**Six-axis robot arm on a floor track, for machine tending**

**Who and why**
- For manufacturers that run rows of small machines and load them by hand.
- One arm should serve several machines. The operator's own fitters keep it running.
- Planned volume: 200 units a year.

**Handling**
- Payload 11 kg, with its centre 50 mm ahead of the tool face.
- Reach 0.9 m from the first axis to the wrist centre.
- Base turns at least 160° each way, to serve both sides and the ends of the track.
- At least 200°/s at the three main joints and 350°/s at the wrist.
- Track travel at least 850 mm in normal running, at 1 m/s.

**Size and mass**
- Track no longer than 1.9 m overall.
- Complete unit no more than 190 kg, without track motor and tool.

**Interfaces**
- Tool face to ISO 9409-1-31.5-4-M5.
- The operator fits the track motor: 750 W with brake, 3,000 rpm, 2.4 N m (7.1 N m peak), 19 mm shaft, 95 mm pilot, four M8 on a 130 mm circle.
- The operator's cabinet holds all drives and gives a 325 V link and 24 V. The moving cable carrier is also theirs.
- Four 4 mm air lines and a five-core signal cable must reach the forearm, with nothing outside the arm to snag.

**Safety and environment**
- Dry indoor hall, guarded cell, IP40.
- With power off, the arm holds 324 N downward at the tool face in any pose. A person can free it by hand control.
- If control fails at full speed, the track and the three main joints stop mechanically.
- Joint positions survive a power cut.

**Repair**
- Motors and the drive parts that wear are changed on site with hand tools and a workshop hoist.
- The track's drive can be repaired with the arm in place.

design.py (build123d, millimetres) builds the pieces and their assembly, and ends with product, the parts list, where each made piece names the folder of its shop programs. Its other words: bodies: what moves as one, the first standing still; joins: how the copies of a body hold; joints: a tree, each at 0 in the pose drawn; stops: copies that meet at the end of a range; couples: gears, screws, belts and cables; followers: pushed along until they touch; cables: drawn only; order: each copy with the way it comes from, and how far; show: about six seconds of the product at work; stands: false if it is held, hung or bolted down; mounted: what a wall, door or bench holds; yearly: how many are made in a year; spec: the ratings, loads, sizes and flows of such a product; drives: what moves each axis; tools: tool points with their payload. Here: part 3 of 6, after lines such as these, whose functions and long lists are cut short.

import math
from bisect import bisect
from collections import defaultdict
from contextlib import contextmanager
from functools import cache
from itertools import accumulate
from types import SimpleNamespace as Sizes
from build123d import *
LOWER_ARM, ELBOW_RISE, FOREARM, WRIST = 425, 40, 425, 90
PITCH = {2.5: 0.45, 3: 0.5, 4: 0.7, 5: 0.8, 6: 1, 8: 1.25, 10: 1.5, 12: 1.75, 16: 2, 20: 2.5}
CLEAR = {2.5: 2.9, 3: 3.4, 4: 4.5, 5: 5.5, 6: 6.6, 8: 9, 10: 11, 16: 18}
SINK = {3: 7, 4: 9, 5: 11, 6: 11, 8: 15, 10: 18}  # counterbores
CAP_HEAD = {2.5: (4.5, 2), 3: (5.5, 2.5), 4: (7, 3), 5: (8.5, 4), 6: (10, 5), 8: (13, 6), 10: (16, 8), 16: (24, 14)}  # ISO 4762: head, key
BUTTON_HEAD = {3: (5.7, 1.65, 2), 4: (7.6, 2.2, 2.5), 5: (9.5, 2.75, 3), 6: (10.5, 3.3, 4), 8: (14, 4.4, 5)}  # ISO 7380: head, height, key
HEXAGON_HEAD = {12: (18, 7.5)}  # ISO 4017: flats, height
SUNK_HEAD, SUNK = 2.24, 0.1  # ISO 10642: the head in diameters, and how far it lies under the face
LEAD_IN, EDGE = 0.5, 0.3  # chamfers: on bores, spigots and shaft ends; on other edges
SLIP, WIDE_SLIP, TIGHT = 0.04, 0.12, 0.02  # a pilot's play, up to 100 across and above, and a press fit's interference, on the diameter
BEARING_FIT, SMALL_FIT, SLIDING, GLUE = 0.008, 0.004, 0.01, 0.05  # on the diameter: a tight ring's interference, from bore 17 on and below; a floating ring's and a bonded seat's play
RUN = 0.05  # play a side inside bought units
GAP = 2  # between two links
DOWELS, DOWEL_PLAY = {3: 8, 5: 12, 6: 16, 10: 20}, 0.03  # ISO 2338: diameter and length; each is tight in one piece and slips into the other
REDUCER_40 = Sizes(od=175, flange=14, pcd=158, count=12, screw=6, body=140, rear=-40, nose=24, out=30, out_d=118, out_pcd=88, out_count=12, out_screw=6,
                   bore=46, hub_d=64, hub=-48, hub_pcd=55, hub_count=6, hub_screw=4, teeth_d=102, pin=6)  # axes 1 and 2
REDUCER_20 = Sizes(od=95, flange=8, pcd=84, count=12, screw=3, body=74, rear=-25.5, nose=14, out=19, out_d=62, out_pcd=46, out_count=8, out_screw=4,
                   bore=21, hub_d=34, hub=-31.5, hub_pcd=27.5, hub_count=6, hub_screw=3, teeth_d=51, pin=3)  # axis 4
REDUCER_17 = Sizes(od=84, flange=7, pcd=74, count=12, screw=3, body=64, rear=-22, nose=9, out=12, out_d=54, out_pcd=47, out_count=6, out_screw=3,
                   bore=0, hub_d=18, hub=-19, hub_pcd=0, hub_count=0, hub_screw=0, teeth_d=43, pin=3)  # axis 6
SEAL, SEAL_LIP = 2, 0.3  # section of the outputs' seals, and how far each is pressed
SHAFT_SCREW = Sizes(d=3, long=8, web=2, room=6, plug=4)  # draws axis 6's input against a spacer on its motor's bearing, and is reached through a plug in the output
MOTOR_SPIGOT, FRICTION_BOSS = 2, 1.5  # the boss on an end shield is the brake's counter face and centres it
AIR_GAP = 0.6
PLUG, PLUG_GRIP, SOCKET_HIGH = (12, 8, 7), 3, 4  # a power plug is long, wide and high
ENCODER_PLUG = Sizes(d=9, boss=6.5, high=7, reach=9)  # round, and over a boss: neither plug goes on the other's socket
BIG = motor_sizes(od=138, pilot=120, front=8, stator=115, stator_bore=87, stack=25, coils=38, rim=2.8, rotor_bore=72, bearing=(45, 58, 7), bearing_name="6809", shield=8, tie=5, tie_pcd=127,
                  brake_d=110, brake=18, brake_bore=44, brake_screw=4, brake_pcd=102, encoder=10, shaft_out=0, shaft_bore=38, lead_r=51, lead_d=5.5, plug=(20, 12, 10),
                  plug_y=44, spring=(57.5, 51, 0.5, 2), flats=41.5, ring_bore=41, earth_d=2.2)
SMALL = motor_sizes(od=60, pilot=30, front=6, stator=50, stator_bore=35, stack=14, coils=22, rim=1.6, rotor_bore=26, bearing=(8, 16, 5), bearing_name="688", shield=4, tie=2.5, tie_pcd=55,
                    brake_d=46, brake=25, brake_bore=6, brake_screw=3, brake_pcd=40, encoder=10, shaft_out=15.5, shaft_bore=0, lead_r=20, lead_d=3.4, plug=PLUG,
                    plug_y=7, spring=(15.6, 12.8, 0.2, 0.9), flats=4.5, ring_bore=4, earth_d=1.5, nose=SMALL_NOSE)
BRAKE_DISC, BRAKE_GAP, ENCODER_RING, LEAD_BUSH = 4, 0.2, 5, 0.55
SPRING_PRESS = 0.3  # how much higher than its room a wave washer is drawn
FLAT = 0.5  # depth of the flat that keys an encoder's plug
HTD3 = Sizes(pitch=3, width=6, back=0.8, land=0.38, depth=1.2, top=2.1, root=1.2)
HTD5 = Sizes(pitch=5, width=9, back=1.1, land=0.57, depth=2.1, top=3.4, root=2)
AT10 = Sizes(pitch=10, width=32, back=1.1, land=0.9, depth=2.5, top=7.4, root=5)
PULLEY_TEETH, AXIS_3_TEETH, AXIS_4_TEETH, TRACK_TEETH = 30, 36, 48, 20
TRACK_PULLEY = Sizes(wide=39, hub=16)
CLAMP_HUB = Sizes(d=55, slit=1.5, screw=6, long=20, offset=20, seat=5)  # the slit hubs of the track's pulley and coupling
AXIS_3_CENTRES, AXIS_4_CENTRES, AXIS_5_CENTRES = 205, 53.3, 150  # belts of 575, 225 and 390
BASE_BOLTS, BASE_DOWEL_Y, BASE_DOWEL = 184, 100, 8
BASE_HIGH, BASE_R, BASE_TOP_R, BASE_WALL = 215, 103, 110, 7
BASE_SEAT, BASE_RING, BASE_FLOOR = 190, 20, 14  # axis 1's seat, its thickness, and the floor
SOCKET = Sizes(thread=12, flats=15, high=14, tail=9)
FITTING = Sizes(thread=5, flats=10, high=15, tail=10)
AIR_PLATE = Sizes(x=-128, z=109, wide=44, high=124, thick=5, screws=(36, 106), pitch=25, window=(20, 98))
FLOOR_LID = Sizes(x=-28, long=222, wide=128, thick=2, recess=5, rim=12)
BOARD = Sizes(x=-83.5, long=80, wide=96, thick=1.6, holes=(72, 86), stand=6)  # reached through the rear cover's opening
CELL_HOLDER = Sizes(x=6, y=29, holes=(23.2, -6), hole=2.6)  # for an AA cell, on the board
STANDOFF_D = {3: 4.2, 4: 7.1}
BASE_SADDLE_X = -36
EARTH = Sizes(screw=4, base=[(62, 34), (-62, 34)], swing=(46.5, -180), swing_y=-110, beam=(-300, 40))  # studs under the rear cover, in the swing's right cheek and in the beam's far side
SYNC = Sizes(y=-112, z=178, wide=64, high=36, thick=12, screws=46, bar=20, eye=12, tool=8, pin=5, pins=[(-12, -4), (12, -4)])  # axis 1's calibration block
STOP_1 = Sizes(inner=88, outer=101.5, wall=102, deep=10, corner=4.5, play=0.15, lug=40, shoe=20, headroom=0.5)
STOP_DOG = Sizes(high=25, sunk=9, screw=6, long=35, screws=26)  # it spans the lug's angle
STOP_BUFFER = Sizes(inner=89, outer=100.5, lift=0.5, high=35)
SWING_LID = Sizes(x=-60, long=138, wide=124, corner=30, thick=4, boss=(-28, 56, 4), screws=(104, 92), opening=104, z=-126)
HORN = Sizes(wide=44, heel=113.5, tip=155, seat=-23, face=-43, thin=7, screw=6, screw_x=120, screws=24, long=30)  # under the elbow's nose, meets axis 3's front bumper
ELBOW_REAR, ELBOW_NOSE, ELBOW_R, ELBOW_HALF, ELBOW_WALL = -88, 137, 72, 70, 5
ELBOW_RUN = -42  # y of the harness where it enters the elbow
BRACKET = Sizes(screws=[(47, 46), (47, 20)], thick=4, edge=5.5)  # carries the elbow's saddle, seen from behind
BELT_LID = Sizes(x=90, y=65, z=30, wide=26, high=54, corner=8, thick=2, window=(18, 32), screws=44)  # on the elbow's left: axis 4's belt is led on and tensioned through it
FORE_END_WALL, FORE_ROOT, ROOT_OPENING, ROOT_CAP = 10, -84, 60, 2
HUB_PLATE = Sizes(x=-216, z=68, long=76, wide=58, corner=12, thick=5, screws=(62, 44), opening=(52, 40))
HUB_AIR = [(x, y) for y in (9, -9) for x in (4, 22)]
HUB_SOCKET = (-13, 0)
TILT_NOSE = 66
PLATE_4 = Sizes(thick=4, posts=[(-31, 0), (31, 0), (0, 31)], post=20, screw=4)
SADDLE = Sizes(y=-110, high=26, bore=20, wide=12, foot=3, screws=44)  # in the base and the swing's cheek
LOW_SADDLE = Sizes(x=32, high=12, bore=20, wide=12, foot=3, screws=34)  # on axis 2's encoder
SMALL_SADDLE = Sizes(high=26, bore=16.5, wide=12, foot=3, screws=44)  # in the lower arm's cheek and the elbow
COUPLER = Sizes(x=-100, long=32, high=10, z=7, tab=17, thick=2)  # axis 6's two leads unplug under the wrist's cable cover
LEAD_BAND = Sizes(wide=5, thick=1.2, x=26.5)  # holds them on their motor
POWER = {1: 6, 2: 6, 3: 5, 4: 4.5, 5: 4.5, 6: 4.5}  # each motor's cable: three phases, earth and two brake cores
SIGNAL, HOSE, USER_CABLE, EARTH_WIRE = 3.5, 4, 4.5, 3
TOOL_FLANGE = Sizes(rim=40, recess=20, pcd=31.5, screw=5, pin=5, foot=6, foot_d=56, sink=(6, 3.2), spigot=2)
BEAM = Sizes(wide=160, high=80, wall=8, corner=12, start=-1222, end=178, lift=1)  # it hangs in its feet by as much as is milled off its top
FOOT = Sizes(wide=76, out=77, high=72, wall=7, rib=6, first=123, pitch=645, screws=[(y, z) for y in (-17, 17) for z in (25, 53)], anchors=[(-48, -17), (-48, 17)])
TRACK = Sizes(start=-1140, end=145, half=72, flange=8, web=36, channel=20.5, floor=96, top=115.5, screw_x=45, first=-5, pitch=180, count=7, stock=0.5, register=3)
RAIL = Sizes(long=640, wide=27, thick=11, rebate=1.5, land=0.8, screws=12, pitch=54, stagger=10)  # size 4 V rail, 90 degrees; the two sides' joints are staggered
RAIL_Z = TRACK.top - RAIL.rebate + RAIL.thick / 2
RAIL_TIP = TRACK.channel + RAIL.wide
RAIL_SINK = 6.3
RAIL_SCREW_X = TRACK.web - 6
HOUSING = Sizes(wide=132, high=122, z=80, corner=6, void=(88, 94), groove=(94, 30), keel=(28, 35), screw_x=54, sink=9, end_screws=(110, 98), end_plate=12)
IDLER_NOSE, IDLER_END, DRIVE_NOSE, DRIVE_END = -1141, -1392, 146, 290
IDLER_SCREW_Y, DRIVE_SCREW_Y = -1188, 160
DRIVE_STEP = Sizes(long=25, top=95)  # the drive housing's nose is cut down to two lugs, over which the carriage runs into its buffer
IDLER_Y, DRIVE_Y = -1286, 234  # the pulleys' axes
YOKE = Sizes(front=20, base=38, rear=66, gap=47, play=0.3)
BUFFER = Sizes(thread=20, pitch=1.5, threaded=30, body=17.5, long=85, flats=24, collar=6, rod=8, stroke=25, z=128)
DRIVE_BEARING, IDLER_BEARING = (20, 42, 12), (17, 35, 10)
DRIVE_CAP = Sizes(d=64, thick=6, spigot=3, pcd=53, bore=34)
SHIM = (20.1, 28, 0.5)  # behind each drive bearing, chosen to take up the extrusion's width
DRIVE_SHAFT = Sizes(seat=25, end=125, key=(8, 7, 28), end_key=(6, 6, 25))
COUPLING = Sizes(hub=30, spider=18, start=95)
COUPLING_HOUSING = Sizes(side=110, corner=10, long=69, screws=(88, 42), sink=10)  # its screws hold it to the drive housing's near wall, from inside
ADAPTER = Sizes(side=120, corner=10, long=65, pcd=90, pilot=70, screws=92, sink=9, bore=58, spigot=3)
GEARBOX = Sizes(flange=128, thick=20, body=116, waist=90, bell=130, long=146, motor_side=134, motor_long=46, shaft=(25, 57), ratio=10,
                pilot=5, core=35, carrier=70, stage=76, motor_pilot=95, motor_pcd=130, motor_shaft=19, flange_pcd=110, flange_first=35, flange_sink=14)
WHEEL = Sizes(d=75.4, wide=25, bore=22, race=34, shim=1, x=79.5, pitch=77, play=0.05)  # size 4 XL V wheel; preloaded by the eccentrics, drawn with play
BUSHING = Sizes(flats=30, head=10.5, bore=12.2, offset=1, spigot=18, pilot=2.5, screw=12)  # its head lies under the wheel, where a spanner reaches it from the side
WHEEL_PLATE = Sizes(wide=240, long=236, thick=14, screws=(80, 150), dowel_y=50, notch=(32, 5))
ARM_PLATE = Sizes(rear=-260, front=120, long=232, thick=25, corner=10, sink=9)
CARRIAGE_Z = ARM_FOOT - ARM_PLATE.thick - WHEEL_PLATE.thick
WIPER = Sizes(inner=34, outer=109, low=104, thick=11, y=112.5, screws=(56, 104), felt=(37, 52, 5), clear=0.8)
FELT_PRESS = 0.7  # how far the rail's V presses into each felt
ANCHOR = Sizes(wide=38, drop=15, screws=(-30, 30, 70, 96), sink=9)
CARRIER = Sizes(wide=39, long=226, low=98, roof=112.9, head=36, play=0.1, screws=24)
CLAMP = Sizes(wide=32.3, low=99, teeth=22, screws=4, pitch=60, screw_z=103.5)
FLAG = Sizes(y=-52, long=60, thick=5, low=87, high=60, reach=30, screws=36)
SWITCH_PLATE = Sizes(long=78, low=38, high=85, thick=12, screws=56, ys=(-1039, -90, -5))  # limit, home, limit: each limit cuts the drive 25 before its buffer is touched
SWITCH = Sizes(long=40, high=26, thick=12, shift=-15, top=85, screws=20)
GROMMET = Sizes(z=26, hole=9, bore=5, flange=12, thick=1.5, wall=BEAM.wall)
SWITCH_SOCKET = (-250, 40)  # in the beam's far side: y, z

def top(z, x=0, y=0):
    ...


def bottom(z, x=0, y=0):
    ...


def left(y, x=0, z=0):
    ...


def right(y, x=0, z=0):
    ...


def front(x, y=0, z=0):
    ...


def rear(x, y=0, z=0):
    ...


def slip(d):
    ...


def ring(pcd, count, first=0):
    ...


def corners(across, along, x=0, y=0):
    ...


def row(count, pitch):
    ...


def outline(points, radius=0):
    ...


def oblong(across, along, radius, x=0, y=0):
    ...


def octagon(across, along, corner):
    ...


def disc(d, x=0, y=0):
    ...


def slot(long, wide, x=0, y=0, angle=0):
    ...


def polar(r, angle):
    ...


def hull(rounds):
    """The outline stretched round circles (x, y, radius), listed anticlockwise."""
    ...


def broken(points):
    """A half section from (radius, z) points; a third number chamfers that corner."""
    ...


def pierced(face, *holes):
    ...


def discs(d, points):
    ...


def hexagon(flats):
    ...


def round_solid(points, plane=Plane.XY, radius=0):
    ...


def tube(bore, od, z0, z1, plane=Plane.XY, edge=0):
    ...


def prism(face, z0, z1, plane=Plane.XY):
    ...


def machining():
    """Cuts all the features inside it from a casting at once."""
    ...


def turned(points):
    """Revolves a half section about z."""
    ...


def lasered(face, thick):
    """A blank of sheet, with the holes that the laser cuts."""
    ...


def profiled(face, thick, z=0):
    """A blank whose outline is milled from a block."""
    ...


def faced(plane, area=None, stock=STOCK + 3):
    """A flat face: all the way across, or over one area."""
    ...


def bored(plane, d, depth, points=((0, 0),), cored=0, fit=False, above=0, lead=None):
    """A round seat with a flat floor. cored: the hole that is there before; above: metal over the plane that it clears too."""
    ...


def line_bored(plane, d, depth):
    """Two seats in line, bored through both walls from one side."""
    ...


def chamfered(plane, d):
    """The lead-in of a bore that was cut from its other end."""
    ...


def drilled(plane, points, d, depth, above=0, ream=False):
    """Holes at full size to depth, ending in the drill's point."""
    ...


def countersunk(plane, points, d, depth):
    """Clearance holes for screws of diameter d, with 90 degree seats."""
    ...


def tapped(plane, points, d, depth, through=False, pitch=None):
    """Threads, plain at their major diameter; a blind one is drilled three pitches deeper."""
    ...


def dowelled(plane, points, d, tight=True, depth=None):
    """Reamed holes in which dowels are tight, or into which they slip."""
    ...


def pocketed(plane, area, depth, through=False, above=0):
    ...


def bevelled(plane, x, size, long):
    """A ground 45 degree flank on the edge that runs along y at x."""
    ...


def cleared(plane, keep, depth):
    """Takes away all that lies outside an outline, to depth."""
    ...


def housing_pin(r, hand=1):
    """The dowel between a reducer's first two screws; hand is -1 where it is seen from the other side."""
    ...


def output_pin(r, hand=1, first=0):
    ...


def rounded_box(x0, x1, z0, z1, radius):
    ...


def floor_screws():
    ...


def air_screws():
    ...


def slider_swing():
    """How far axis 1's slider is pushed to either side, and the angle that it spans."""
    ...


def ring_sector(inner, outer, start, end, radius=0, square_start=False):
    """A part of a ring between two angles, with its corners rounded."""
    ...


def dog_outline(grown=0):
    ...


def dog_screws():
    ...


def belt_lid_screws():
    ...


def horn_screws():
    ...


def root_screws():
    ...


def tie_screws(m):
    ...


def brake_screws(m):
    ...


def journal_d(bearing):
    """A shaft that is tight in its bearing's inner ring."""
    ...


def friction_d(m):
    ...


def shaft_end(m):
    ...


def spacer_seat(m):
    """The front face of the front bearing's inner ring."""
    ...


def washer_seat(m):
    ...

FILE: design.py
def make_tool_flange():
    f, r = TOOL_FLANGE, REDUCER_17
    face, rim, pilot = WRIST - TILT_NOSE - r.out, (f.rim - SLIP / 2) / 2, (f.rim - SLIP) / 2
    with BuildPart() as part:
        turned([(f.recess / 2, face, LEAD_IN), (rim, face, LEAD_IN), (rim, f.foot), (f.foot_d / 2, f.foot, EDGE), (f.foot_d / 2, 0, EDGE), (pilot, 0), (pilot, -f.spigot, LEAD_IN), (f.recess / 2, -f.spigot, LEAD_IN)])
        bored(top(f.foot), *f.sink, ring(r.out_pcd, r.out_count))
        drilled(top(f.foot - f.sink[1]), ring(r.out_pcd, r.out_count), CLEAR[r.out_screw], f.foot - f.sink[1] + 0.5)
        dowelled(top(f.foot), output_pin(r), r.pin, depth=f.foot + 0.5)
        tapped(top(face), ring(f.pcd, 4, 45), f.screw, face + f.spigot, through=True)
        drilled(top(face), [(0, f.pcd / 2)], f.pin, 6, ream=True)
    return part.part


# ================================================================ lids and small fittings of the arm
def board_holes():
    return corners(*BOARD.holes)


def base_saddle_screws():
    return [(0, y) for y in row(2, SADDLE.screws)]


def make_floor_lid():
    lid = FLOOR_LID
    with BuildPart() as part:
        lasered(pierced(oblong(lid.long, lid.wide, 24), *discs(CLEAR[4], floor_screws())), lid.thick)
        drilled(top(lid.thick, BOARD.x - lid.x), board_holes(), STANDOFF_D[3], lid.thick + 0.5)
        drilled(top(lid.thick, BASE_SADDLE_X - lid.x), base_saddle_screws(), STANDOFF_D[4], lid.thick + 0.5)
    return part.part


def make_measurement_board():
    c = CELL_HOLDER
    holder = discs(c.hole, [(c.x + way * c.holes[0], c.y + way * c.holes[1]) for way in (1, -1)])
    with BuildPart() as part:
        extrude(pierced(oblong(BOARD.long, BOARD.wide, 0), *discs(3.2, board_holes()), *holder), amount=BOARD.thick, dir=(0, 0, 1))
    return part.part


def air_ports():
    return [(0, y) for y in row(4, AIR_PLATE.pitch)]


def make_air_plate():
    a = AIR_PLATE
    with BuildPart() as part:
        lasered(oblong(a.wide, a.high, 6), a.thick)
        drilled(top(a.thick), air_screws(), CLEAR[3], a.thick + 0.5)
        tapped(top(a.thick), air_ports(), FITTING.thread, a.thick, through=True)
    return part.part


def make_hub_plate():
    h = HUB_PLATE
    with BuildPart() as part:
        lasered(oblong(h.long, h.wide, h.corner), h.thick)
        drilled(top(h.thick), corners(*h.screws), CLEAR[3], h.thick + 0.5)
        tapped(top(h.thick), HUB_AIR, FITTING.thread, h.thick, through=True)
        tapped(top(h.thick), [HUB_SOCKET], SOCKET.thread, h.thick, through=True, pitch=1)
    return part.part


def make_root_cap():
    with BuildPart() as part:
        lasered(pierced(disc(ROOT_OPENING + 18), *discs(CLEAR[3], root_screws())), ROOT_CAP)
    return part.part


def make_swing_lid():
    lid, (boss_x, boss_d, boss_high) = SWING_LID, SWING_LID.boss
    with BuildPart() as part:
        profiled(oblong(lid.long, lid.wide, lid.corner), lid.thick + boss_high)
        cleared(top(lid.thick + boss_high), disc(boss_d, boss_x - lid.x), boss_high)
        drilled(top(lid.thick), corners(*lid.screws), CLEAR[4], lid.thick + 0.5)
    return part.part


def make_belt_lid():
    lid = BELT_LID
    with BuildPart() as part:
        lasered(pierced(oblong(lid.wide, lid.high, lid.corner), *discs(CLEAR[3], belt_lid_screws())), lid.thick)
    return part.part


def elbow_saddle():
    """The saddle's place on its bracket: across the middle of the harness's rise from axis 3 to axis 4."""
    return Pos(-ELBOW_RUN / 2, ELBOW_RISE / 2) * Rot(0, 0, math.degrees(math.atan2(-ELBOW_RUN, ELBOW_RISE)))


def make_saddle_bracket():
    b = BRACKET
    feet = [tuple((elbow_saddle() * Pos(x, 0)).position)[:2] for x in row(2, SMALL_SADDLE.screws)]
    with BuildPart() as part:
        lasered(pierced(hull([(x, y, b.edge) for x, y in (feet[0], *b.screws[::-1])]), *discs(CLEAR[4], b.screws)), b.thick)
        tapped(top(b.thick), feet, 4, b.thick, through=True)
    return part.part


def shoe_high():
    return BASE_HIGH + GAP - STOP_1.headroom - BASE_SEAT + STOP_1.deep


def make_stop_shoe():
    """Its nose fits the channel's end. The origin lies on axis 1, and the face for the buffer on the x axis."""
    s = STOP_1
    with BuildPart() as part:
        profiled(ring_sector(s.inner + s.play, s.outer - s.play, 0, s.shoe, s.corner, square_start=True), shoe_high())
    return part.part


def make_stop_buffer():
    """Narrower than its channel, so that it has room to swell."""
    b, half = STOP_BUFFER, slider_swing()[1] / 2 - STOP_1.shoe
    with BuildPart() as part:
        profiled(ring_sector(b.inner, b.outer, -half, half), b.high)
    return part.part

def make_stop_dog():
    """Its pocket in the swing takes the blow. The origin lies on axis 1."""
    d = STOP_DOG
    with BuildPart() as part:
        profiled(dog_outline(), d.high)
        drilled(top(d.high), dog_screws(), CLEAR[d.screw], d.high + 0.5)
    return part.part


def make_stop_horn():
    """Its outline lies in the elbow's x and z; its back falls away under the rolling forearm."""
    h = HORN
    with BuildPart() as part:
        profiled(outline([(h.heel, h.face), (h.tip, h.face), (h.tip, h.face + h.thin), (ELBOW_NOSE - 1, h.seat), (h.heel, h.seat)], 1), h.wide, -h.wide / 2)
        drilled(right(h.face), horn_screws(), CLEAR[h.screw], h.seat - h.face + 0.5)
    return part.part


def sync_screws():
    return [(x, 0) for x in row(2, SYNC.screws)]


def make_calibration_block():
    """Its eye takes the service gauge against which the swing's boss is set when axis 1 is zeroed."""
    eye = (0, SYNC.high / 2 - SYNC.eye)
    with BuildSketch() as face:
        SlotOverall(SYNC.wide, SYNC.bar)
        with Locations(eye):
            Circle(SYNC.eye)
        fillet([v for v in face.vertices() if abs(v.Y - SYNC.bar / 2) < 1e-3 and abs(v.X) < 1.5 * SYNC.eye], 8)
    with BuildPart() as part:
        profiled(face.face(), SYNC.thick)
        drilled(top(SYNC.thick), sync_screws(), CLEAR[6], SYNC.thick + 0.5)
        drilled(top(SYNC.thick), [eye], SYNC.tool, SYNC.thick + 0.5, ream=True)
        dowelled(bottom(0), [(x, -y) for x, y in SYNC.pins], SYNC.pin, False)
    return part.part


# ================================================================ track
def foot_ys():
    return [FOOT.first - k * FOOT.pitch for k in range(3)]


def plate_screws():
    return [(x, TRACK.first - k * TRACK.pitch) for k in range(TRACK.count) for x in row(2, 2 * TRACK.screw_x)]


def rail_ys(side):
    return [TRACK.start + RAIL.stagger * (side > 0) + RAIL.long + y for y in row(2, RAIL.long)]


def housing_screws(y):
    return [(x, y) for x in row(2, 2 * HOUSING.screw_x)]


def switch_plate_screws():
    return [(y, SWITCH_PLATE.low + 8) for y in row(2, SWITCH_PLATE.screws)]


def beam_blank():
    b = BEAM
    section = pierced(oblong(b.wide, b.high, b.corner), oblong(b.wide - 2 * b.wall, b.high - 2 * b.wall, b.corner - b.wall))
    return prism(section, b.start, b.end, left(0, 0, b.lift + b.high / 2))


def make_beam():
    b, near, far = BEAM, rear(-BEAM.wide / 2), front(BEAM.wide / 2)
    feet = [(y + u, v) for y in foot_ys() for u, v in FOOT.screws]
    housings = housing_screws(IDLER_SCREW_Y) + housing_screws(DRIVE_SCREW_Y)
    with BuildPart() as part, machining():
        add(beam_blank())
        faced(top(b.high))
        tapped(top(b.high), plate_screws() + housings, 8, b.wall - b.lift, through=True)
        tapped(near, [(-y, z) for y, z in feet], 8, b.wall, through=True)
        tapped(far, feet, 8, b.wall, through=True)
        tapped(far, [(y + u, v) for y in SWITCH_PLATE.ys for u, v in switch_plate_screws()], 5, b.wall, through=True)
        drilled(far, [(y + SWITCH.shift, GROMMET.z) for y in SWITCH_PLATE.ys], GROMMET.hole, b.wall + 1)
        tapped(far, [SWITCH_SOCKET], SOCKET.thread, b.wall, through=True, pitch=1)
        tapped(far, [EARTH.beam], EARTH.screw, b.wall, through=True)
    return part.part


def track_section():
    """x and z of the extruded plate under the rails, with stock on their seats."""
    t, foot = TRACK, BEAM.high
    half = [(t.half, foot), (t.half, foot + t.flange, 1), (t.web + t.stock, foot + t.flange, 1), (t.web + t.stock, t.top + t.stock), (t.channel, t.top + t.stock), (t.channel, t.floor, 1)]
    return broken(half + [(-x, *rest) for x, *rest in half[::-1]])


def track_blank():
    return prism(outline(track_section()), TRACK.start, TRACK.end, left(0))


def make_track_plate():
    t = TRACK
    with BuildPart() as part, machining():
        add(track_blank())
        faced(top(t.top))
        cleared(top(t.top), oblong(2 * t.web, t.end - t.start + 4, 0, 0, (t.start + t.end) / 2), t.register)
        drilled(top(BEAM.high + t.flange), plate_screws(), CLEAR[8], t.flange + 0.5)
        tapped(top(t.top), [(side * RAIL_SCREW_X, y + v) for side in (1, -1) for y in rail_ys(side) for v in row(RAIL.screws, RAIL.pitch)], 6, 15)
    return part.part


def rail_screws():
    return [(RAIL_SCREW_X - TRACK.channel, y) for y in row(RAIL.screws, RAIL.pitch)]


def make_v_rail():
    """The origin lies in the middle of its back."""
    half, flank, seat = RAIL.thick / 2, (RAIL.thick - RAIL.land) / 2, TRACK.web - TRACK.channel
    with BuildPart() as part:
        profiled(oblong(RAIL.wide, RAIL.long, 0, RAIL.wide / 2), RAIL.thick, -half)
        bored(top(half), SINK[6], RAIL_SINK, rail_screws())
        drilled(top(half - RAIL_SINK), rail_screws(), CLEAR[6], RAIL.thick - RAIL_SINK + 0.5)
        pocketed(bottom(-half), oblong(seat + 8, RAIL.long + 16, 6, seat / 2 - 4), RAIL.rebate)
        for side in (1, -1):
            bevelled(Plane((RAIL.wide, 0, 0), x_dir=(0, 0, side), z_dir=(1, 0, 0)), half, flank, RAIL.long)
    return part.part


def housing_section():
    """Outline and hollow of the extrusion that both end housings are cut from, about the pulley's axis."""
    h = HOUSING
    (x, z), (gx, gz) = [v / 2 for v in h.void], [v / 2 for v in h.groove]
    half = [(x, -z, 3), (x, -gz), (gx, -gz), (gx, gz), (x, gz), (x, z, 3), (h.keel[0] / 2, z, 1), (h.keel[0] / 2, h.keel[1], 3)]
    return broken([(u, v, h.corner) for u, v in corners(h.wide, h.high)]), broken(half + [(-u, *rest) for u, *rest in half[::-1]])


def end_housing(long, nose, face=0):
    """y runs outward from the nose, which lies on the beam; the buffer is screwed into the face."""
    h = HOUSING
    add(prism(pierced(*map(outline, housing_section())), 0, long, left(0)))
    pocketed(bottom(-h.high / 2), oblong(h.wide + 22, nose + 11, 10, 0, (11 - nose) / 2), h.high / 2 - h.z + BEAM.high)
    drilled(right(face), [(0, BUFFER.z - h.z)], BUFFER.thread - BUFFER.pitch, BUFFER.long + 1)
    tapped(right(face), [(0, BUFFER.z - h.z)], BUFFER.thread, BUFFER.threaded + 2, pitch=BUFFER.pitch)
    tapped(left(long), corners(*h.end_screws), 6, 15)


def make_idler_housing():
    h, holes = HOUSING, housing_screws(IDLER_NOSE - IDLER_SCREW_Y)
    with BuildPart() as part:
        end_housing(IDLER_NOSE - IDLER_END, IDLER_NOSE - BEAM.start)
        bored(top(h.high / 2), SINK[8], h.sink, holes)
        drilled(top(h.high / 2 - h.sink), holes, CLEAR[8], h.high / 2 - h.sink + h.z - BEAM.high + 0.5)
    return part.part


def make_drive_housing():
    h, y, step, holes = HOUSING, DRIVE_Y - DRIVE_NOSE, DRIVE_STEP, corners(*COUPLING_HOUSING.screws)
    near, far, wall = rear(-h.wide / 2, y), front(h.wide / 2, y), (h.wide - h.groove[0]) / 2
    with BuildPart() as part:
        end_housing(DRIVE_END - DRIVE_NOSE, BEAM.end - DRIVE_NOSE, step.long)
        pocketed(top(h.high / 2), oblong(h.wide + 22, step.long + 11, 10, 0, (step.long - 11) / 2), h.high / 2 + h.z - step.top)
        drilled(top(step.top - h.z), housing_screws(DRIVE_SCREW_Y - DRIVE_NOSE), CLEAR[8], step.top - BEAM.high + 0.5)
        line_bored(near, DRIVE_BEARING[1], h.wide)
        chamfered(far, DRIVE_BEARING[1])
        for side in (near, far):
            tapped(side, ring(DRIVE_CAP.pcd, 4), 5, 12)
        drilled(near, holes, CLEAR[8], wall + 1)
        bored(far, SINK[8], h.wide - wall, holes)
    return part.part


def end_plate(*holes):
    h = HOUSING
    with BuildPart() as part:
        lasered(octagon(h.wide, h.high, h.corner), h.end_plate)
        for d, points in ((CLEAR[6], corners(*h.end_screws)), *holes):
            drilled(top(h.end_plate), points, d, h.end_plate + 0.5)
    return part.part


def make_drive_end_plate():
    return end_plate()


def make_idler_end_plate():
    return end_plate((CLEAR[10], [(0, 0)]))


def make_idler_yoke():
    """Slides in the housing's grooves; the origin lies on the axle."""
    k = YOKE
    wide, thick = (v - 2 * k.play for v in HOUSING.groove)
    with BuildPart() as part:
        profiled(oblong(wide, k.front + k.rear, 3, 0, (k.front - k.rear) / 2), thick, -thick / 2)
        pocketed(top(thick / 2), oblong(k.gap, k.front + k.base + 10, 7.5, 0, (k.front + 10 - k.base) / 2), thick + 0.5, through=True)
        drilled(front(wide / 2), [(0, 0)], IDLER_BEARING[0] + 0.03, wide + 1, ream=True)
        tapped(right(-k.rear), [(0, 0)], 10, k.rear - k.base, through=True)
    return part.part


def make_idler_axle():
    radius, half = (IDLER_BEARING[0] - TIGHT / 2) / 2, HOUSING.groove[0] / 2 - 0.5
    with BuildPart() as part:
        turned([(0, half), (radius, half, 1), (radius, -half, 1), (0, -half)])
    return part.part


def drive_shoulder():
    return HOUSING.wide / 2 - DRIVE_CAP.spigot - SHIM[2] - DRIVE_BEARING[2]


def keyseats():
    """For each key of the drive shaft: its sizes, the shaft's radius, its place along it and the seat's depth."""
    s = DRIVE_SHAFT
    return (s.key, s.seat / 2, 0, 4), (s.end_key, DRIVE_BEARING[0] / 2, (COUPLING.start + s.end) / 2, 3.5)  # DIN 6885


def make_drive_shaft():
    s, shoulder, journal = DRIVE_SHAFT, drive_shoulder(), journal_d(DRIVE_BEARING) / 2
    with BuildPart() as part:
        turned([(0, s.end), (journal, s.end, 1), (journal, shoulder), (s.seat / 2, shoulder, LEAD_IN), (s.seat / 2, -shoulder, LEAD_IN), (journal, -shoulder),
                (journal, -shoulder - DRIVE_BEARING[2], 1), (0, -shoulder - DRIVE_BEARING[2])])
        for (wide, _, long), radius, z, depth in keyseats():
            pocketed(front(radius, 0, z), slot(long, wide, angle=90), depth, above=0.1)
    return part.part


def make_bearing_cap():
    """The near one also centres the coupling housing."""
    c, spigot = DRIVE_CAP, (DRIVE_BEARING[1] - SLIP) / 2
    with BuildPart() as part:
        turned([(c.bore / 2, c.thick, LEAD_IN), (c.d / 2, c.thick, LEAD_IN), (c.d / 2, 0, EDGE), (spigot, 0), (spigot, -c.spigot, LEAD_IN), (c.bore / 2, -c.spigot, EDGE)])
        drilled(top(c.thick), ring(c.pcd, 4), CLEAR[5], c.thick + 0.5)
    return part.part


def make_coupling_housing():
    c, screws = COUPLING_HOUSING, ring(ADAPTER.pcd, 4)
    with BuildPart() as part:
        profiled(oblong(c.side, c.side, c.corner), c.long)
        bored(top(c.long), DRIVE_CAP.d + SLIP, c.long + 0.5, fit=True)
        chamfered(bottom(0), DRIVE_CAP.d + SLIP)
        bored(bottom(0), SINK[6], c.sink, screws)
        drilled(bottom(c.sink), screws, CLEAR[6], c.long - c.sink + 0.5)
        tapped(bottom(0), corners(*c.screws), 8, 24)
    return part.part


def make_gearbox_adapter():
    a = ADAPTER
    with BuildPart() as part:
        profiled(oblong(a.side, a.side, a.corner), a.long + a.spigot, -a.spigot)
        cleared(bottom(-a.spigot), disc(DRIVE_CAP.d), a.spigot)
        bored(top(a.long), a.bore, a.long / 2 + 0.5)
        bored(bottom(-a.spigot), a.bore, a.long / 2 + a.spigot, lead=LEAD_IN)
        bored(top(a.long), a.pilot + SLIP, GEARBOX.pilot + 1, cored=a.bore, fit=True)
        bored(bottom(0), SINK[8], a.sink, corners(a.screws, a.screws))
        drilled(bottom(a.sink), corners(a.screws, a.screws), CLEAR[8], a.long - a.sink + 0.5)
        tapped(bottom(0), ring(a.pcd, 4), 6, 14)
    return part.part


def make_switch_plate():
    p, s = SWITCH_PLATE, SWITCH
    with BuildPart() as part:
        lasered(oblong(p.long, p.high - p.low, 4, 0, (p.low + p.high) / 2), p.thick)
        drilled(top(p.thick), switch_plate_screws(), CLEAR[5], p.thick + 0.5)
        tapped(top(p.thick), [(s.shift + y, s.top - s.high / 2) for y in row(2, s.screws)], 4, p.thick, through=True)
    return part.part


# ================================================================ carriage
def wheel_spots(side):
    """The near wheels are set by eccentric bushings, whose screws stand off the wheels' axes."""
    return [(side * WHEEL.x, y + (BUSHING.offset if side < 0 else 0)) for y in row(3, WHEEL.pitch)]


def plate_dowels():
    return [(0, y) for y in row(2, 2 * WHEEL_PLATE.dowel_y)]


def anchor_screws():
    return [(0, y) for y in ANCHOR.screws]


def carrier_screws():
    return [(x, CARRIAGE_Z - ANCHOR.drop / 2) for x in row(2, CARRIER.screws)]


def clamp_screws():
    return [(y, CLAMP.screw_z) for y in row(CLAMP.screws, CLAMP.pitch)]


def carrier_sides():
    return front(CARRIER.wide / 2), rear(-CARRIER.wide / 2)


def make_wheel_plate():
    p, wheels = WHEEL_PLATE, wheel_spots(1) + wheel_spots(-1)
    with BuildPart() as part:
        profiled(oblong(p.wide, p.long, 6), p.thick)
        tapped(top(p.thick), wheels, BUSHING.screw, p.thick, through=True)
        tapped(top(p.thick), corners(*p.screws), 8, p.thick, through=True)
        tapped(top(p.thick), [q for x in WIPER.screws for q in corners(2 * x, 2 * WIPER.y)], 3, p.thick, through=True)
        for y in row(2, p.long + 12):
            pocketed(top(p.thick), oblong(p.notch[0], 2 * p.notch[1] + 12, 6, 0, y), p.thick + 0.5, through=True)
        bored(top(p.thick), SINK[8], ANCHOR.sink, anchor_screws())
        drilled(top(p.thick - ANCHOR.sink), anchor_screws(), CLEAR[8], p.thick - ANCHOR.sink + 0.5)
        dowelled(top(p.thick), plate_dowels(), 10)
        bored(bottom(0), BUSHING.spigot, BUSHING.pilot + 0.2, [(x, -y) for x, y in wheels], cored=BUSHING.screw - 2, fit=True, lead=EDGE)
        tapped(front(p.wide / 2, FLAG.y, p.thick / 2), [(y, 0) for y in row(2, FLAG.screws)], 4, 9)
    return part.part


def make_arm_plate():
    p = ARM_PLATE
    with BuildPart() as part:
        profiled(rounded_box(p.rear, p.front, -p.long / 2, p.long / 2, p.corner), p.thick)
        tapped(bottom(0), corners(BASE_BOLTS, BASE_BOLTS), 16, p.thick, through=True)
        bored(top(p.thick), SINK[8], p.sink, corners(*WHEEL_PLATE.screws))
        drilled(top(p.thick - p.sink), corners(*WHEEL_PLATE.screws), CLEAR[8], p.thick - p.sink + 0.5)
        dowelled(top(p.thick), [(0, y) for y in row(2, 2 * BASE_DOWEL_Y)], 10, depth=DOWELS[10] - BASE_DOWEL)
        dowelled(bottom(0), plate_dowels(), 10, False)
    return part.part


def bushing_section(head, bore, end):
    """z = 0 is the wheel plate's underside; the head draws the wheel's inner ring and a shim against it."""
    radius, seat = (WHEEL.bore - TIGHT) / 2, -WHEEL.shim - WHEEL.wide
    return [(bore, seat - BUSHING.head), (head, seat - BUSHING.head, EDGE), (head, seat), (radius, seat), *end, (bore, BUSHING.pilot)]


def make_concentric_bushing():
    radius, spigot = (WHEEL.bore - TIGHT) / 2, (BUSHING.spigot - SLIP) / 2
    with BuildPart() as part:
        turned(bushing_section(BUSHING.flats / 2, BUSHING.bore / 2, [(radius, -0.2, EDGE), (spigot, -0.2), (spigot, BUSHING.pilot, EDGE)]))
    return part.part


def make_eccentric_bushing():
    b, low = BUSHING, -WHEEL.shim - WHEEL.wide - BUSHING.head
    with BuildPart() as part:
        turned(bushing_section(b.flats / 2 + 2, 0, [((WHEEL.bore - TIGHT) / 2, b.pilot)]))
        cleared(top(b.pilot), disc(b.spigot - SLIP, 0, b.offset), b.pilot + 0.2)
        drilled(top(b.pilot), [(0, b.offset)], b.bore, b.pilot - low + 0.5)
        cleared(bottom(low), hexagon(b.flats), b.head + 0.5)
    return part.part


def make_belt_anchor():
    """Lies flat under the wheel plate, and meets the drive end's buffer; x, y and z as on the carriage."""
    a, c = ANCHOR, CARRIER
    with BuildPart() as part:
        profiled(oblong(a.wide, c.long - c.head, 1, 0, c.head / 2), a.drop, CARRIAGE_Z - a.drop)
        tapped(top(CARRIAGE_Z), anchor_screws(), 8, a.drop, through=True)
        tapped(right(c.head - c.long / 2), carrier_screws(), 6, 17)
    return part.part


def make_belt_carrier():
    """A channel over the belt's back, whose head meets the idler end's buffer; x, y and z as on the carriage."""
    c, high = CARRIER, CARRIAGE_Z - CARRIER.play
    with BuildPart() as part:
        profiled(oblong(c.wide, c.long, 1), high - c.low, c.low)
        pocketed(top(high), oblong(c.wide + 18, c.long - c.head + 9, 8, 0, (c.head + 9) / 2), ANCHOR.drop)
        pocketed(bottom(c.low), oblong(CLAMP.wide + SLIP, c.long + 18, 8), c.roof - c.low)
        countersunk(right(-c.long / 2), carrier_screws(), 6, c.head + 0.5)
        for side in carrier_sides():
            countersunk(side, clamp_screws(), 4, (c.wide - CLAMP.wide) / 2 + 0.5)
    return part.part


def wiper(end):
    """Holds an oiled felt against a rail, beside the wheel at one end of the carriage; x and z as on the carriage."""
    w, (felt_in, felt_out, felt_thick) = WIPER, WIPER.felt
    over, beside = RAIL_Z + RAIL.thick / 2 + 1, RAIL_TIP + 1.5
    with BuildPart() as part:
        add(prism(outline([(beside, w.low), (w.outer, w.low), (w.outer, CARRIAGE_Z), (w.inner, CARRIAGE_Z), (w.inner, over), (beside, over)]), -w.thick / 2, w.thick / 2, right(0)))
        add(prism(rounded_box(felt_in, felt_out, -felt_thick / 2, felt_thick / 2, 0), w.low + 3, CARRIAGE_Z), mode=Mode.SUBTRACT)
        add(prism(disc(WHEEL.d + 2 * w.clear, WHEEL.x, end * (WHEEL.pitch - w.y)), w.low, CARRIAGE_Z), mode=Mode.SUBTRACT)
        add([prism(disc(CLEAR[3], x), w.low, CARRIAGE_Z) for x in w.screws], mode=Mode.SUBTRACT)
    return part.part


def make_wiper():
    return wiper(1)


def make_mirrored_wiper():
    return wiper(-1)


def make_felt():
    inner, outer, thick = WIPER.felt
    apex, half, low = RAIL_TIP + RAIL.land / 2 - FELT_PRESS, RAIL.thick / 2, WIPER.low + 3
    with BuildPart() as part:
        lasered(outline([(outer, low), (outer, CARRIAGE_Z), (inner, CARRIAGE_Z), (inner, RAIL_Z + half), (apex - half, RAIL_Z + half), (apex, RAIL_Z), (apex - half, RAIL_Z - half), (apex - half, low)]), thick)
    return part.part


def flag_screws():
    return [(y, CARRIAGE_Z + WHEEL_PLATE.thick / 2 - FLAG.low) for y in row(2, FLAG.screws)]


def make_switch_flag():
    """A length of steel angle, with its corner on the y axis."""
    f = FLAG
    with BuildPart() as part:
        add(prism(outline([(0, 0), (f.reach, 0), (f.reach, f.thick), (f.thick, f.thick), (f.thick, f.high), (0, f.high)]), -f.long / 2, f.long / 2, right(0)))
        drilled(rear(0), flag_screws(), CLEAR[4], f.thick + 0.5)
    return part.part


# ================================================================ bought: screws, pins, keys and bearings
def one(*solids, less=()):
    """A bought part from its plain shapes."""
    with BuildPart() as part:
        for solid in solids:
            add(solid)
        if less:
            add(list(less), mode=Mode.SUBTRACT)
    return part.part


def rods(d, points, z0, z1, plane=Plane.XY):
    return [prism(face, z0, z1, plane) for face in discs(d, points)]


def threads(z, points, d, depth, pitch=None, male=False):
    """Threads of a bought part, from the face at z; depth has the sign of the way in."""
    return [{"male": male, "d": d, "pitch": pitch or PITCH[d], "from": [round(x, 3), round(y, 3), z], "to": [round(x, 3), round(y, 3), z + depth]} for x, y in points]


def thread_holes(listed):
    return [Solid.make_cylinder(t["d"] / 2, math.dist(t["from"], t["to"]), Plane(t["from"], z_dir=Vector(t["to"]) - Vector(t["from"]))) for t in listed if not t["male"]]


def shank(d, long):
    return [(d / 2, 0), (d / 2, -long, 0.12 * d), (0, -long)]


def make_cap_screw(d, long):
    head, key = CAP_HEAD[d]
    return one(round_solid([(0, d), (head / 2, d, d / 10), (head / 2, 0), *shank(d, long)]), less=[prism(hexagon(key), 0.45 * d, d)])


def make_button_screw(d, long):
    head, high, key = BUTTON_HEAD[d]
    dome = [(0, high), (0.2 * head, high), (0.36 * head, 0.72 * high), (0.455 * head, 0.4 * high), (head / 2, 0.15 * high), (head / 2, 0)]
    return one(round_solid([*dome, *shank(d, long)]), less=[prism(hexagon(key), 0.35 * high, high)])


def make_countersunk_screw(d, long):
    head = SUNK_HEAD * d
    return one(round_solid([(0, 0), (head / 2, 0), (d / 2, (d - head) / 2), *shank(d, long)[1:]]), less=[prism(hexagon(BUTTON_HEAD[d][2]), -0.45 * d, 0)])


def make_hexagon_screw(d, long):
    flats, high = HEXAGON_HEAD[d]
    return one(prism(hexagon(flats), 0, high), round_solid([(0, 0), *shank(d, long)]))


def make_set_screw(d, long):
    return one(round_solid([(0, 0), *shank(d, long)]), less=[prism(hexagon(d / 2), -0.4 * long, 0)])


def make_ring(bore, od, high):
    return one(tube(bore, od, 0, high))


def make_wave_washer(m):
    """Three waves; z = 0 is the floor of its seat."""
    od, bore, sheet, room = m.spring
    wave = (room + SPRING_PRESS - sheet) / 2
    rims = [Edge.make_spline([(*polar(d / 2, a), wave * (1 + math.cos(math.radians(3 * a))) - SPRING_PRESS / 2) for a in range(0, 360, 10)], periodic=True) for d in (bore, od)]
    with BuildPart() as part:
        extrude(Face.make_surface_from_curves(*rims), amount=sheet, dir=(0, 0, 1))
    return part.part


def make_dowel(d):
    return one(tube(0, d, 0, DOWELS[d], edge=d / 10))


def make_key(wide, high, long):
    return one(prism(slot(long, wide, angle=90), 0, high))


def race(bearing):
    bore, od, _ = bearing
    return round(bore + 0.32 * (od - bore), 1)


def raceway(bearing):
    bore, od, wide = bearing
    return tube(race(bearing) - 0.1 * (od - bore), race(bearing), wide / 3, 2 * wide / 3)


def make_inner_ring(bearing):
    return one(tube(bearing[0], race(bearing), 0, bearing[2]), less=[raceway(bearing)])


def make_outer_ring(bearing):
    return one(tube(race(bearing), bearing[1], 0, bearing[2], edge=EDGE), raceway(bearing))


def post_threads():
    return threads(0, [(0, 0)], PLATE_4.screw, -6, male=True) + threads(PLATE_4.post, [(0, 0)], PLATE_4.screw, -8)


def make_post():
    return one(prism(hexagon(7), 0, PLATE_4.post), tube(0, PLATE_4.screw, -6, 0), less=thread_holes(post_threads()))


# ================================================================ bought: strain-wave reducers
def reducer_inside(r):
    """The teeth's radius, the output bearing's radius and its two sides, and the inside of the rear wall."""
    widest = max(r.out_d, r.teeth_d) / 2
    return r.teeth_d / 2, widest + 0.2 * r.body - 0.4 * widest, 0.6 * r.nose - 3, r.nose - 3, r.rear + min(8, 1 - r.rear / 2, r.hub - r.rear + 1 if r.hub > r.rear else 8)


def housing_threads(r):
    if r is REDUCER_20:
        return threads(r.rear, PLATE_4.posts, PLATE_4.screw, 8)
    m = {REDUCER_40.od: BIG, REDUCER_17.od: SMALL}.get(r.od)
    return threads(r.rear, tie_screws(m), m.tie, 2.8 * m.tie) if m else []


def output_threads(r):
    return threads(r.out, ring(r.out_pcd, r.out_count), r.out_screw, -2.5 * r.out_screw)


def input_threads(r):
    return threads(r.hub, ring(r.hub_pcd, r.hub_count, 30), r.hub_screw, 2.5 * r.hub_screw + 2) if r.hub_count else []


def make_reducer_housing(r):
    teeth, roller, low, high, floor = reducer_inside(r)
    body, out, hub = (r.body - slip(r.body)) / 2, r.out_d / 2 + RUN, r.hub_d / 2 + RUN
    pilot = {REDUCER_40.od: BIG.pilot, REDUCER_17.od: SMALL.pilot}.get(r.od)
    return one(round_solid([(hub, r.rear), (body, r.rear, LEAD_IN), (body, 0), (r.od / 2, 0, EDGE), (r.od / 2, r.flange, EDGE), (body, r.flange), (body, r.nose, LEAD_IN), (out + SEAL, r.nose),
                            (out + SEAL, r.nose - SEAL), (out, r.nose - SEAL), (out, high + RUN), (roller + RUN, high + RUN), (roller + RUN, low - RUN), (teeth + RUN, low - RUN), (teeth + RUN, floor), (hub, floor)]),
               less=[*rods(CLEAR[r.screw], ring(r.pcd, r.count), 0, r.flange), *rods(r.pin + DOWEL_PLAY, housing_pin(r), 0, r.flange),
                     *thread_holes(housing_threads(r)), *([tube(0, pilot, r.rear, r.rear + MOTOR_SPIGOT + 0.5)] if pilot else [])])


def make_reducer_seal(r):
    return one(tube(r.out_d - 2 * SEAL_LIP, r.out_d + 2 * (RUN + SEAL), r.nose - SEAL, r.nose))


def plug_top():
    return REDUCER_17.out - TOOL_FLANGE.spigot - 0.5


def make_reducer_plug():
    return one(tube(0, SHAFT_SCREW.room + 0.8, plug_top() - SHAFT_SCREW.plug, plug_top(), edge=LEAD_IN))


def make_reducer_output(r):
    """The output flange in its crossed roller bearing, with the flexspline. Its dowel slips in, and is tight in the piece that it drives."""
    teeth, roller, low, high, floor = reducer_inside(r)
    recess = [tube(0, TOOL_FLANGE.rim, plug_top(), r.out), tube(0, SHAFT_SCREW.room, low, r.out)] * (r is REDUCER_17)
    pin = rods(r.pin + DOWEL_PLAY, output_pin(r), r.out - DOWELS[r.pin] / 2 - 1, r.out)
    return one(round_solid([(r.bore / 2, r.out), (r.out_d / 2, r.out, LEAD_IN), (r.out_d / 2, high), (roller, high), (roller, low), (teeth, low), (teeth, floor + 1), (teeth - 1, floor + 1),
                            (teeth - 1, low), (r.bore / 2, low)]), less=[*thread_holes(output_threads(r)), *pin, *recess])


def flatted(d, z0, z1):
    """A round boss with a flat."""
    return tube(0, d, z0, z1) & prism(rounded_box(-d, d / 2 - FLAT, -d, d, 0), z0, z1)


def keyed_bore(m, z0, z1):
    """The room for a motor's shaft and its key."""
    return [tube(0, journal_d(m.bearing) + SLIDING, z0, z1), keyway(m.nose.key[0], m.bearing[0] / 2 + m.nose.way, z0, z1)]


def make_reducer_input(r):
    teeth, _, low, _, floor = reducer_inside(r)
    wave = min(low - 1.5, floor + 0.3 * r.teeth_d)
    end, s = r.rear + washer_seat(SMALL), SHAFT_SCREW
    seat = [*keyed_bore(SMALL, r.hub, end), tube(0, CLEAR[s.d], end, low), tube(0, s.room, end + s.web, low)] if r is REDUCER_17 else []
    return one(round_solid([(r.bore / 2, r.hub), (r.hub_d / 2, r.hub, EDGE), (r.hub_d / 2, floor + RUN), (teeth - 1 - RUN, floor + RUN), (teeth - 1 - RUN, wave), (r.hub_d / 2, wave),
                            (r.hub_d / 2, low - RUN), (r.bore / 2, low - RUN)]), less=[*thread_holes(input_threads(r)), *seat])


# ================================================================ bought: stators, rotors, brakes, encoders and plugs
def stator_slots(m):
    inner, outer = m.stator_bore / 2 + 1, m.stator / 2 - m.rim - 0.6
    return inner, outer, rods(0.8 * (outer - inner), ring(inner + outer, 18), m.stack_rear, m.stack_front)


def make_stator(m):
    return one(tube(m.stator_bore, m.stator, m.stack_rear, m.stack_front), less=stator_slots(m)[2])


def make_windings(m):
    (inner, outer, bars), head = stator_slots(m), (m.coils - m.stack) / 2
    return one(tube(2 * inner, 2 * outer, m.stack_front, m.stack_front + head, edge=1), bars, tube(2 * inner, 2 * outer, m.stack_rear - head, m.stack_rear, edge=1))


def make_rotor(m):
    return one(tube(m.rotor_bore, m.stator_bore - 2 * AIR_GAP, m.stack_rear, m.stack_front))


def make_lead_bush(m):
    return one(tube(m.lead_d, m.lead_d + 2 * LEAD_BUSH + 0.08, m.shield_rear, m.shield_front))


def encoder_pilot(m):
    """The room round the encoder's ring, and the spigot that centres its cap on the brake."""
    return m.brake_bore + 18, m.brake_bore + 22


def make_brake(m):
    """Coil body and armature, drawn released."""
    return one(tube(m.brake_bore + 3, m.brake_d, m.brake_rear, m.shield_rear, edge=EDGE),
               less=[tube(0, friction_d(m), m.friction - BRAKE_DISC - BRAKE_GAP, m.shield_rear), tube(0, encoder_pilot(m)[1] + SLIP, m.brake_rear, m.brake_rear + 1.2),
                     *rods(CLEAR[m.brake_screw], brake_screws(m), m.brake_rear, m.shield_rear), *rods(m.lead_d, [(m.lead_r, 0)], m.brake_rear, m.shield_rear)])


def make_brake_disc(m):
    """It slides on the shaft's two flats, so that the armature clamps it against the end shield."""
    high = m.friction - BRAKE_GAP / 2
    low = high - BRAKE_DISC
    return one(tube(0, friction_d(m) - 1, low, high), less=[tube(0, m.brake_bore, low, high) & prism(oblong(m.flats + SLIP, 2 * m.brake_bore, 0), low, high)])


def plug_spots(m):
    """The power socket and the encoder's, seen from behind the motor."""
    return (0, m.plug_y), (0, -m.plug_y)


def saddle_threads():
    return threads(BIG.rear, [(LOW_SADDLE.x, y) for y in row(2, LOW_SADDLE.screws)], 4, 6)


def make_encoder(m):
    """The reading head, in a cap that carries the motor's two sockets."""
    (long, wide, _), (power, signal), back, (room, spigot) = m.plug, plug_spots(m), bottom(m.rear), encoder_pilot(m)
    sockets = [prism(oblong(long, wide, 1, *power), 0, SOCKET_HIGH, back), back.location * Pos(*signal) * flatted(ENCODER_PLUG.boss, 0, SOCKET_HIGH)]
    return one(tube(m.shaft_bore + 2 if m.shaft_bore else 0, m.brake_d, m.rear, m.brake_rear, edge=EDGE), tube(room, spigot, m.brake_rear, m.brake_rear + 1), *sockets,
               less=[tube(0, room, shaft_end(m) - 1, m.brake_rear), prism(oblong(long - 3, wide - 3, 0, *power), 1, SOCKET_HIGH, back),
                     *rods(CLEAR[m.brake_screw], brake_screws(m), m.rear, m.brake_rear), *thread_holes(saddle_threads() * (m is BIG))])


def ring_thread(m):
    z = m.ring_front - ENCODER_RING / 2
    return [{"male": False, "d": 3, "pitch": PITCH[3], "from": [m.brake_bore / 2 + 8, 0, z], "to": [m.ring_bore / 2 - 1, 0, z]}]


def make_encoder_ring(m):
    """It lies against a shoulder of the shaft, and a set screw holds it."""
    return one(tube(m.ring_bore, m.brake_bore + 16, m.ring_front - ENCODER_RING, m.ring_front), less=thread_holes(ring_thread(m)))

def make_encoder_plug():
    """Its cable leaves through the grip, toward +x."""
    p = ENCODER_PLUG
    grip = round_solid([(0, 0), (p.high / 2 - 0.5, 0), (p.high / 2 - 1, p.reach), (0, p.reach)], front(0, 0, p.high / 2))
    return one(tube(0, p.d, 1 - SOCKET_HIGH, p.high, edge=LEAD_IN), grip, less=[flatted(p.boss, -SOCKET_HIGH, 0)])


def make_coupler(body):
    """A plug in its socket, along x, on a tab that reaches toward +y."""
    c = COUPLER
    return one(body, prism(slot(c.tab - c.z + 8, 8, 0, (c.tab - c.z) / 2, 90), 0, c.thick), less=rods(CLEAR[3], [(0, c.tab - c.z)], 0, c.thick))


def make_power_coupler():
    return make_coupler(prism(oblong(COUPLER.long, COUPLER.high + 1, 1), 0, COUPLER.high))


def make_encoder_coupler():
    return make_coupler(tube(0, ENCODER_PLUG.d, -COUPLER.long / 2, COUPLER.long / 2, front(0, 0, COUPLER.high / 2), 1))


def make_lead_band():
    """A spring band round the encoder's cap, with a rubber block that grips both leads."""
    b, m = LEAD_BAND, SMALL
    leads = [disc(d, b.x, -y) for d, (_, y) in zip((POWER[6], SIGNAL), plug_spots(m))]
    face = hull([(0, 0, m.brake_d / 2 + b.thick), *((b.x, y, POWER[6] / 2 + b.thick) for y in row(2, 2 * m.plug_y))])
    return one(prism(pierced(face, disc(m.brake_d), *leads), -b.wide, 0))


def make_plug(m):
    """Its cable leaves through the grip, toward +x."""
    long, wide, high = m.plug
    grip = round_solid([(0, 0), (high / 2 - 0.3, 0), (high / 2 - 1, PLUG_GRIP), (0, PLUG_GRIP)], front(long / 2, 0, high / 2))
    return one(prism(oblong(long, wide, 1), 0, high), prism(oblong(long - 3, wide - 3, 0), 1 - SOCKET_HIGH, 0), grip)


# ================================================================ bought: belts and pulleys
def belt_drive(belt, first_teeth, second_teeth, centres, start=0):
    """A belt round a pulley at the origin and one on the x axis. start: where its first tooth lies on the upper run."""
    r1, r2 = (teeth * belt.pitch / math.tau for teeth in (first_teeth, second_teeth))
    lean = math.asin((r1 - r2) / centres)
    run, wrap = centres * math.cos(lean), r2 * (math.pi - 2 * lean)
    turns = (lean - math.pi / 2 - (start - 2 * run - wrap) / r1, math.pi / 2 - lean - (start - run) / r2)
    grooves = [math.degrees(t) % (360 / teeth) for t, teeth in zip(turns, (first_teeth, second_teeth))]
    count = round((2 * run + wrap + r1 * (math.pi + 2 * lean)) / belt.pitch)
    return Sizes(belt=belt, r1=r1, r2=r2, centres=centres, lean=lean, run=run, wrap=wrap, start=start, grooves=grooves, count=count)


DRIVE_3 = belt_drive(HTD5, AXIS_3_TEETH, PULLEY_TEETH, AXIS_3_CENTRES)
DRIVE_4 = belt_drive(HTD3, AXIS_4_TEETH, PULLEY_TEETH, AXIS_4_CENTRES)
DRIVE_5 = belt_drive(HTD3, PULLEY_TEETH, PULLEY_TEETH, AXIS_5_CENTRES)
TRACK_DRIVE = belt_drive(AT10, TRACK_TEETH, TRACK_TEETH, DRIVE_Y - IDLER_Y, (DRIVE_Y - AT10.pitch / 2) % AT10.pitch)


def on_belt(d, s, out):
    """The point s along the pitch line, clockwise, and so far outside it."""
    s %= d.count * d.belt.pitch
    if s < d.run:
        return Vector(s, d.r1 + out).rotate(Axis.Z, -math.degrees(d.lean))
    if s < d.run + d.wrap:
        return Vector(d.centres, 0) + Vector(0, d.r2 + out).rotate(Axis.Z, -math.degrees(d.lean + (s - d.run) / d.r2))
    if s < 2 * d.run + d.wrap:
        return Vector(2 * d.run + d.wrap - s, -d.r1 - out).rotate(Axis.Z, math.degrees(d.lean))
    return Vector(0, -d.r1 - out).rotate(Axis.Z, math.degrees(d.lean - (s - 2 * d.run - d.wrap) / d.r1))


def make_belt(d):
    b = d.belt
    tooth = [(-b.top / 2, -b.land), (-b.root / 2, -b.land - b.depth), (b.root / 2, -b.land - b.depth), (b.top / 2, -b.land)]
    inside = Wire.make_polygon([on_belt(d, d.start + k * b.pitch + u, v) for k in range(d.count) for u, v in tooth])
    return one(prism(Face(hull([(0, 0, d.r1 + b.back), (d.centres, 0, d.r2 + b.back)]).outer_wire(), [inside]), -b.width / 2, b.width / 2))


def pulley_rim(belt, teeth, wide, open_end=False):
    """Teeth between two flanges, or with none toward +z, centred on z = 0, with a groove at +x."""
    pitch_r, half = teeth * belt.pitch / math.tau, belt.width / 2 + 0.5
    tip, root, play = pitch_r - belt.land - 0.03, pitch_r - belt.land - belt.depth - 0.1, 0.03 * belt.pitch
    groove = [(tip, -belt.top / 2 - play), (root, -belt.root / 2 - play), (root, belt.root / 2 + play), (tip, belt.top / 2 + play)]
    face = outline([tuple(Vector(r, 0).rotate(Axis.Z, math.degrees((k * belt.pitch + u) / pitch_r)))[:2] for k in range(teeth) for r, u in groove])
    flange = 2 * (pitch_r + belt.back + 0.8)
    return [tube(0, flange, -wide / 2, -half), *([prism(face, -half, wide / 2)] if open_end else [prism(face, -half, half), tube(0, flange, half, wide / 2)])]


def make_motor_pulley(p, m, open_end=False):
    """Its hub lies toward -z, on the spacer; a small one's washer and screw lie in a recess."""
    low, half = -p.wide / 2 - p.hub, p.wide / 2
    seat = low + washer_seat(m) - spacer_seat(m) - m.nose.spacer[1]
    return one(*pulley_rim(p.belt, PULLEY_TEETH, p.wide, open_end), tube(0, p.hub_d, low, -half), less=[*keyed_bore(m, low, half), tube(0, m.nose.washer[0] + 1, seat, half + 1)])


def make_pulley_spacer(m):
    return make_ring(m.bearing[0] + RUN, *m.nose.spacer)


def make_end_washer(m):
    return make_ring(m.nose.screw + 0.3, *m.nose.washer)


def make_input_pulley(p, r, teeth):
    """Centred on the reducer's input, which lies toward -z, and screwed to it."""
    half = p.wide / 2
    return one(*pulley_rim(p.belt, teeth, p.wide),
               less=[tube(0, r.hub_d + SLIP, -half, p.recess - half), tube(0, r.hub_pcd + CAP_HEAD[r.hub_screw][0] + 1.5, p.recess + p.web - half, half), tube(0, r.bore or 6, -half, half),
                     *rods(CLEAR[r.hub_screw], ring(r.hub_pcd, r.hub_count, -30), -half, half)])


def keyway(wide, reach, z0, z1):
    return prism(rounded_box(0, reach, -wide / 2 - 0.01, wide / 2 + 0.01, 0), z0, z1)


def clamp_thread(z):
    h = CLAMP_HUB
    return [{"male": False, "d": h.screw, "pitch": PITCH[h.screw], "from": [-h.slit / 2, h.offset, z], "to": [h.seat - h.long - 6, h.offset, z]}]


def clamp_cuts(z, z0, z1):
    """A hub's slit, toward +y, and the way of the screw that draws it shut."""
    h, seat = CLAMP_HUB, front(CLAMP_HUB.seat, CLAMP_HUB.offset, z)
    return [prism(rounded_box(-h.slit / 2, h.slit / 2, 0, h.d, 0), z0, z1), tube(0, CLEAR[h.screw], -h.seat, 0, seat), tube(0, CAP_HEAD[h.screw][0] + 0.5, 0, h.d, seat), *thread_holes(clamp_thread(z))]


PULLEY_CLAMP = -(TRACK_PULLEY.wide + TRACK_PULLEY.hub + CLAMP_HUB.slit) / 2


def make_drive_pulley():
    p, s, h, neck = TRACK_PULLEY, DRIVE_SHAFT, CLAMP_HUB, -TRACK_PULLEY.wide / 2
    return one(*pulley_rim(AT10, TRACK_TEETH, p.wide), tube(0, h.d, neck - p.hub, neck),
               less=[tube(0, s.seat + TIGHT, neck - p.hub, p.wide), keyway(s.key[0], s.seat / 2 + 3.3, neck - p.hub, p.wide), *clamp_cuts(PULLEY_CLAMP, neck - p.hub, neck),
                     prism(rounded_box(-h.d, h.d, 0, h.d, 0), neck - h.slit, neck)])


def make_idler_pulley():
    half, od, wide = TRACK_PULLEY.wide / 2, IDLER_BEARING[1] - BEARING_FIT, IDLER_BEARING[2]
    return one(*pulley_rim(AT10, TRACK_TEETH, 2 * half), less=[tube(0, od - 4, -half, half), tube(0, od, -half, wide - half), tube(0, od, half - wide, half)])


def clamp_threads():
    return [{"male": False, "d": 4, "pitch": PITCH[4], "from": [side * CLAMP.wide / 2, y, z], "to": [side * (CLAMP.wide / 2 - 10), y, z]} for side in (1, -1) for y, z in clamp_screws()]
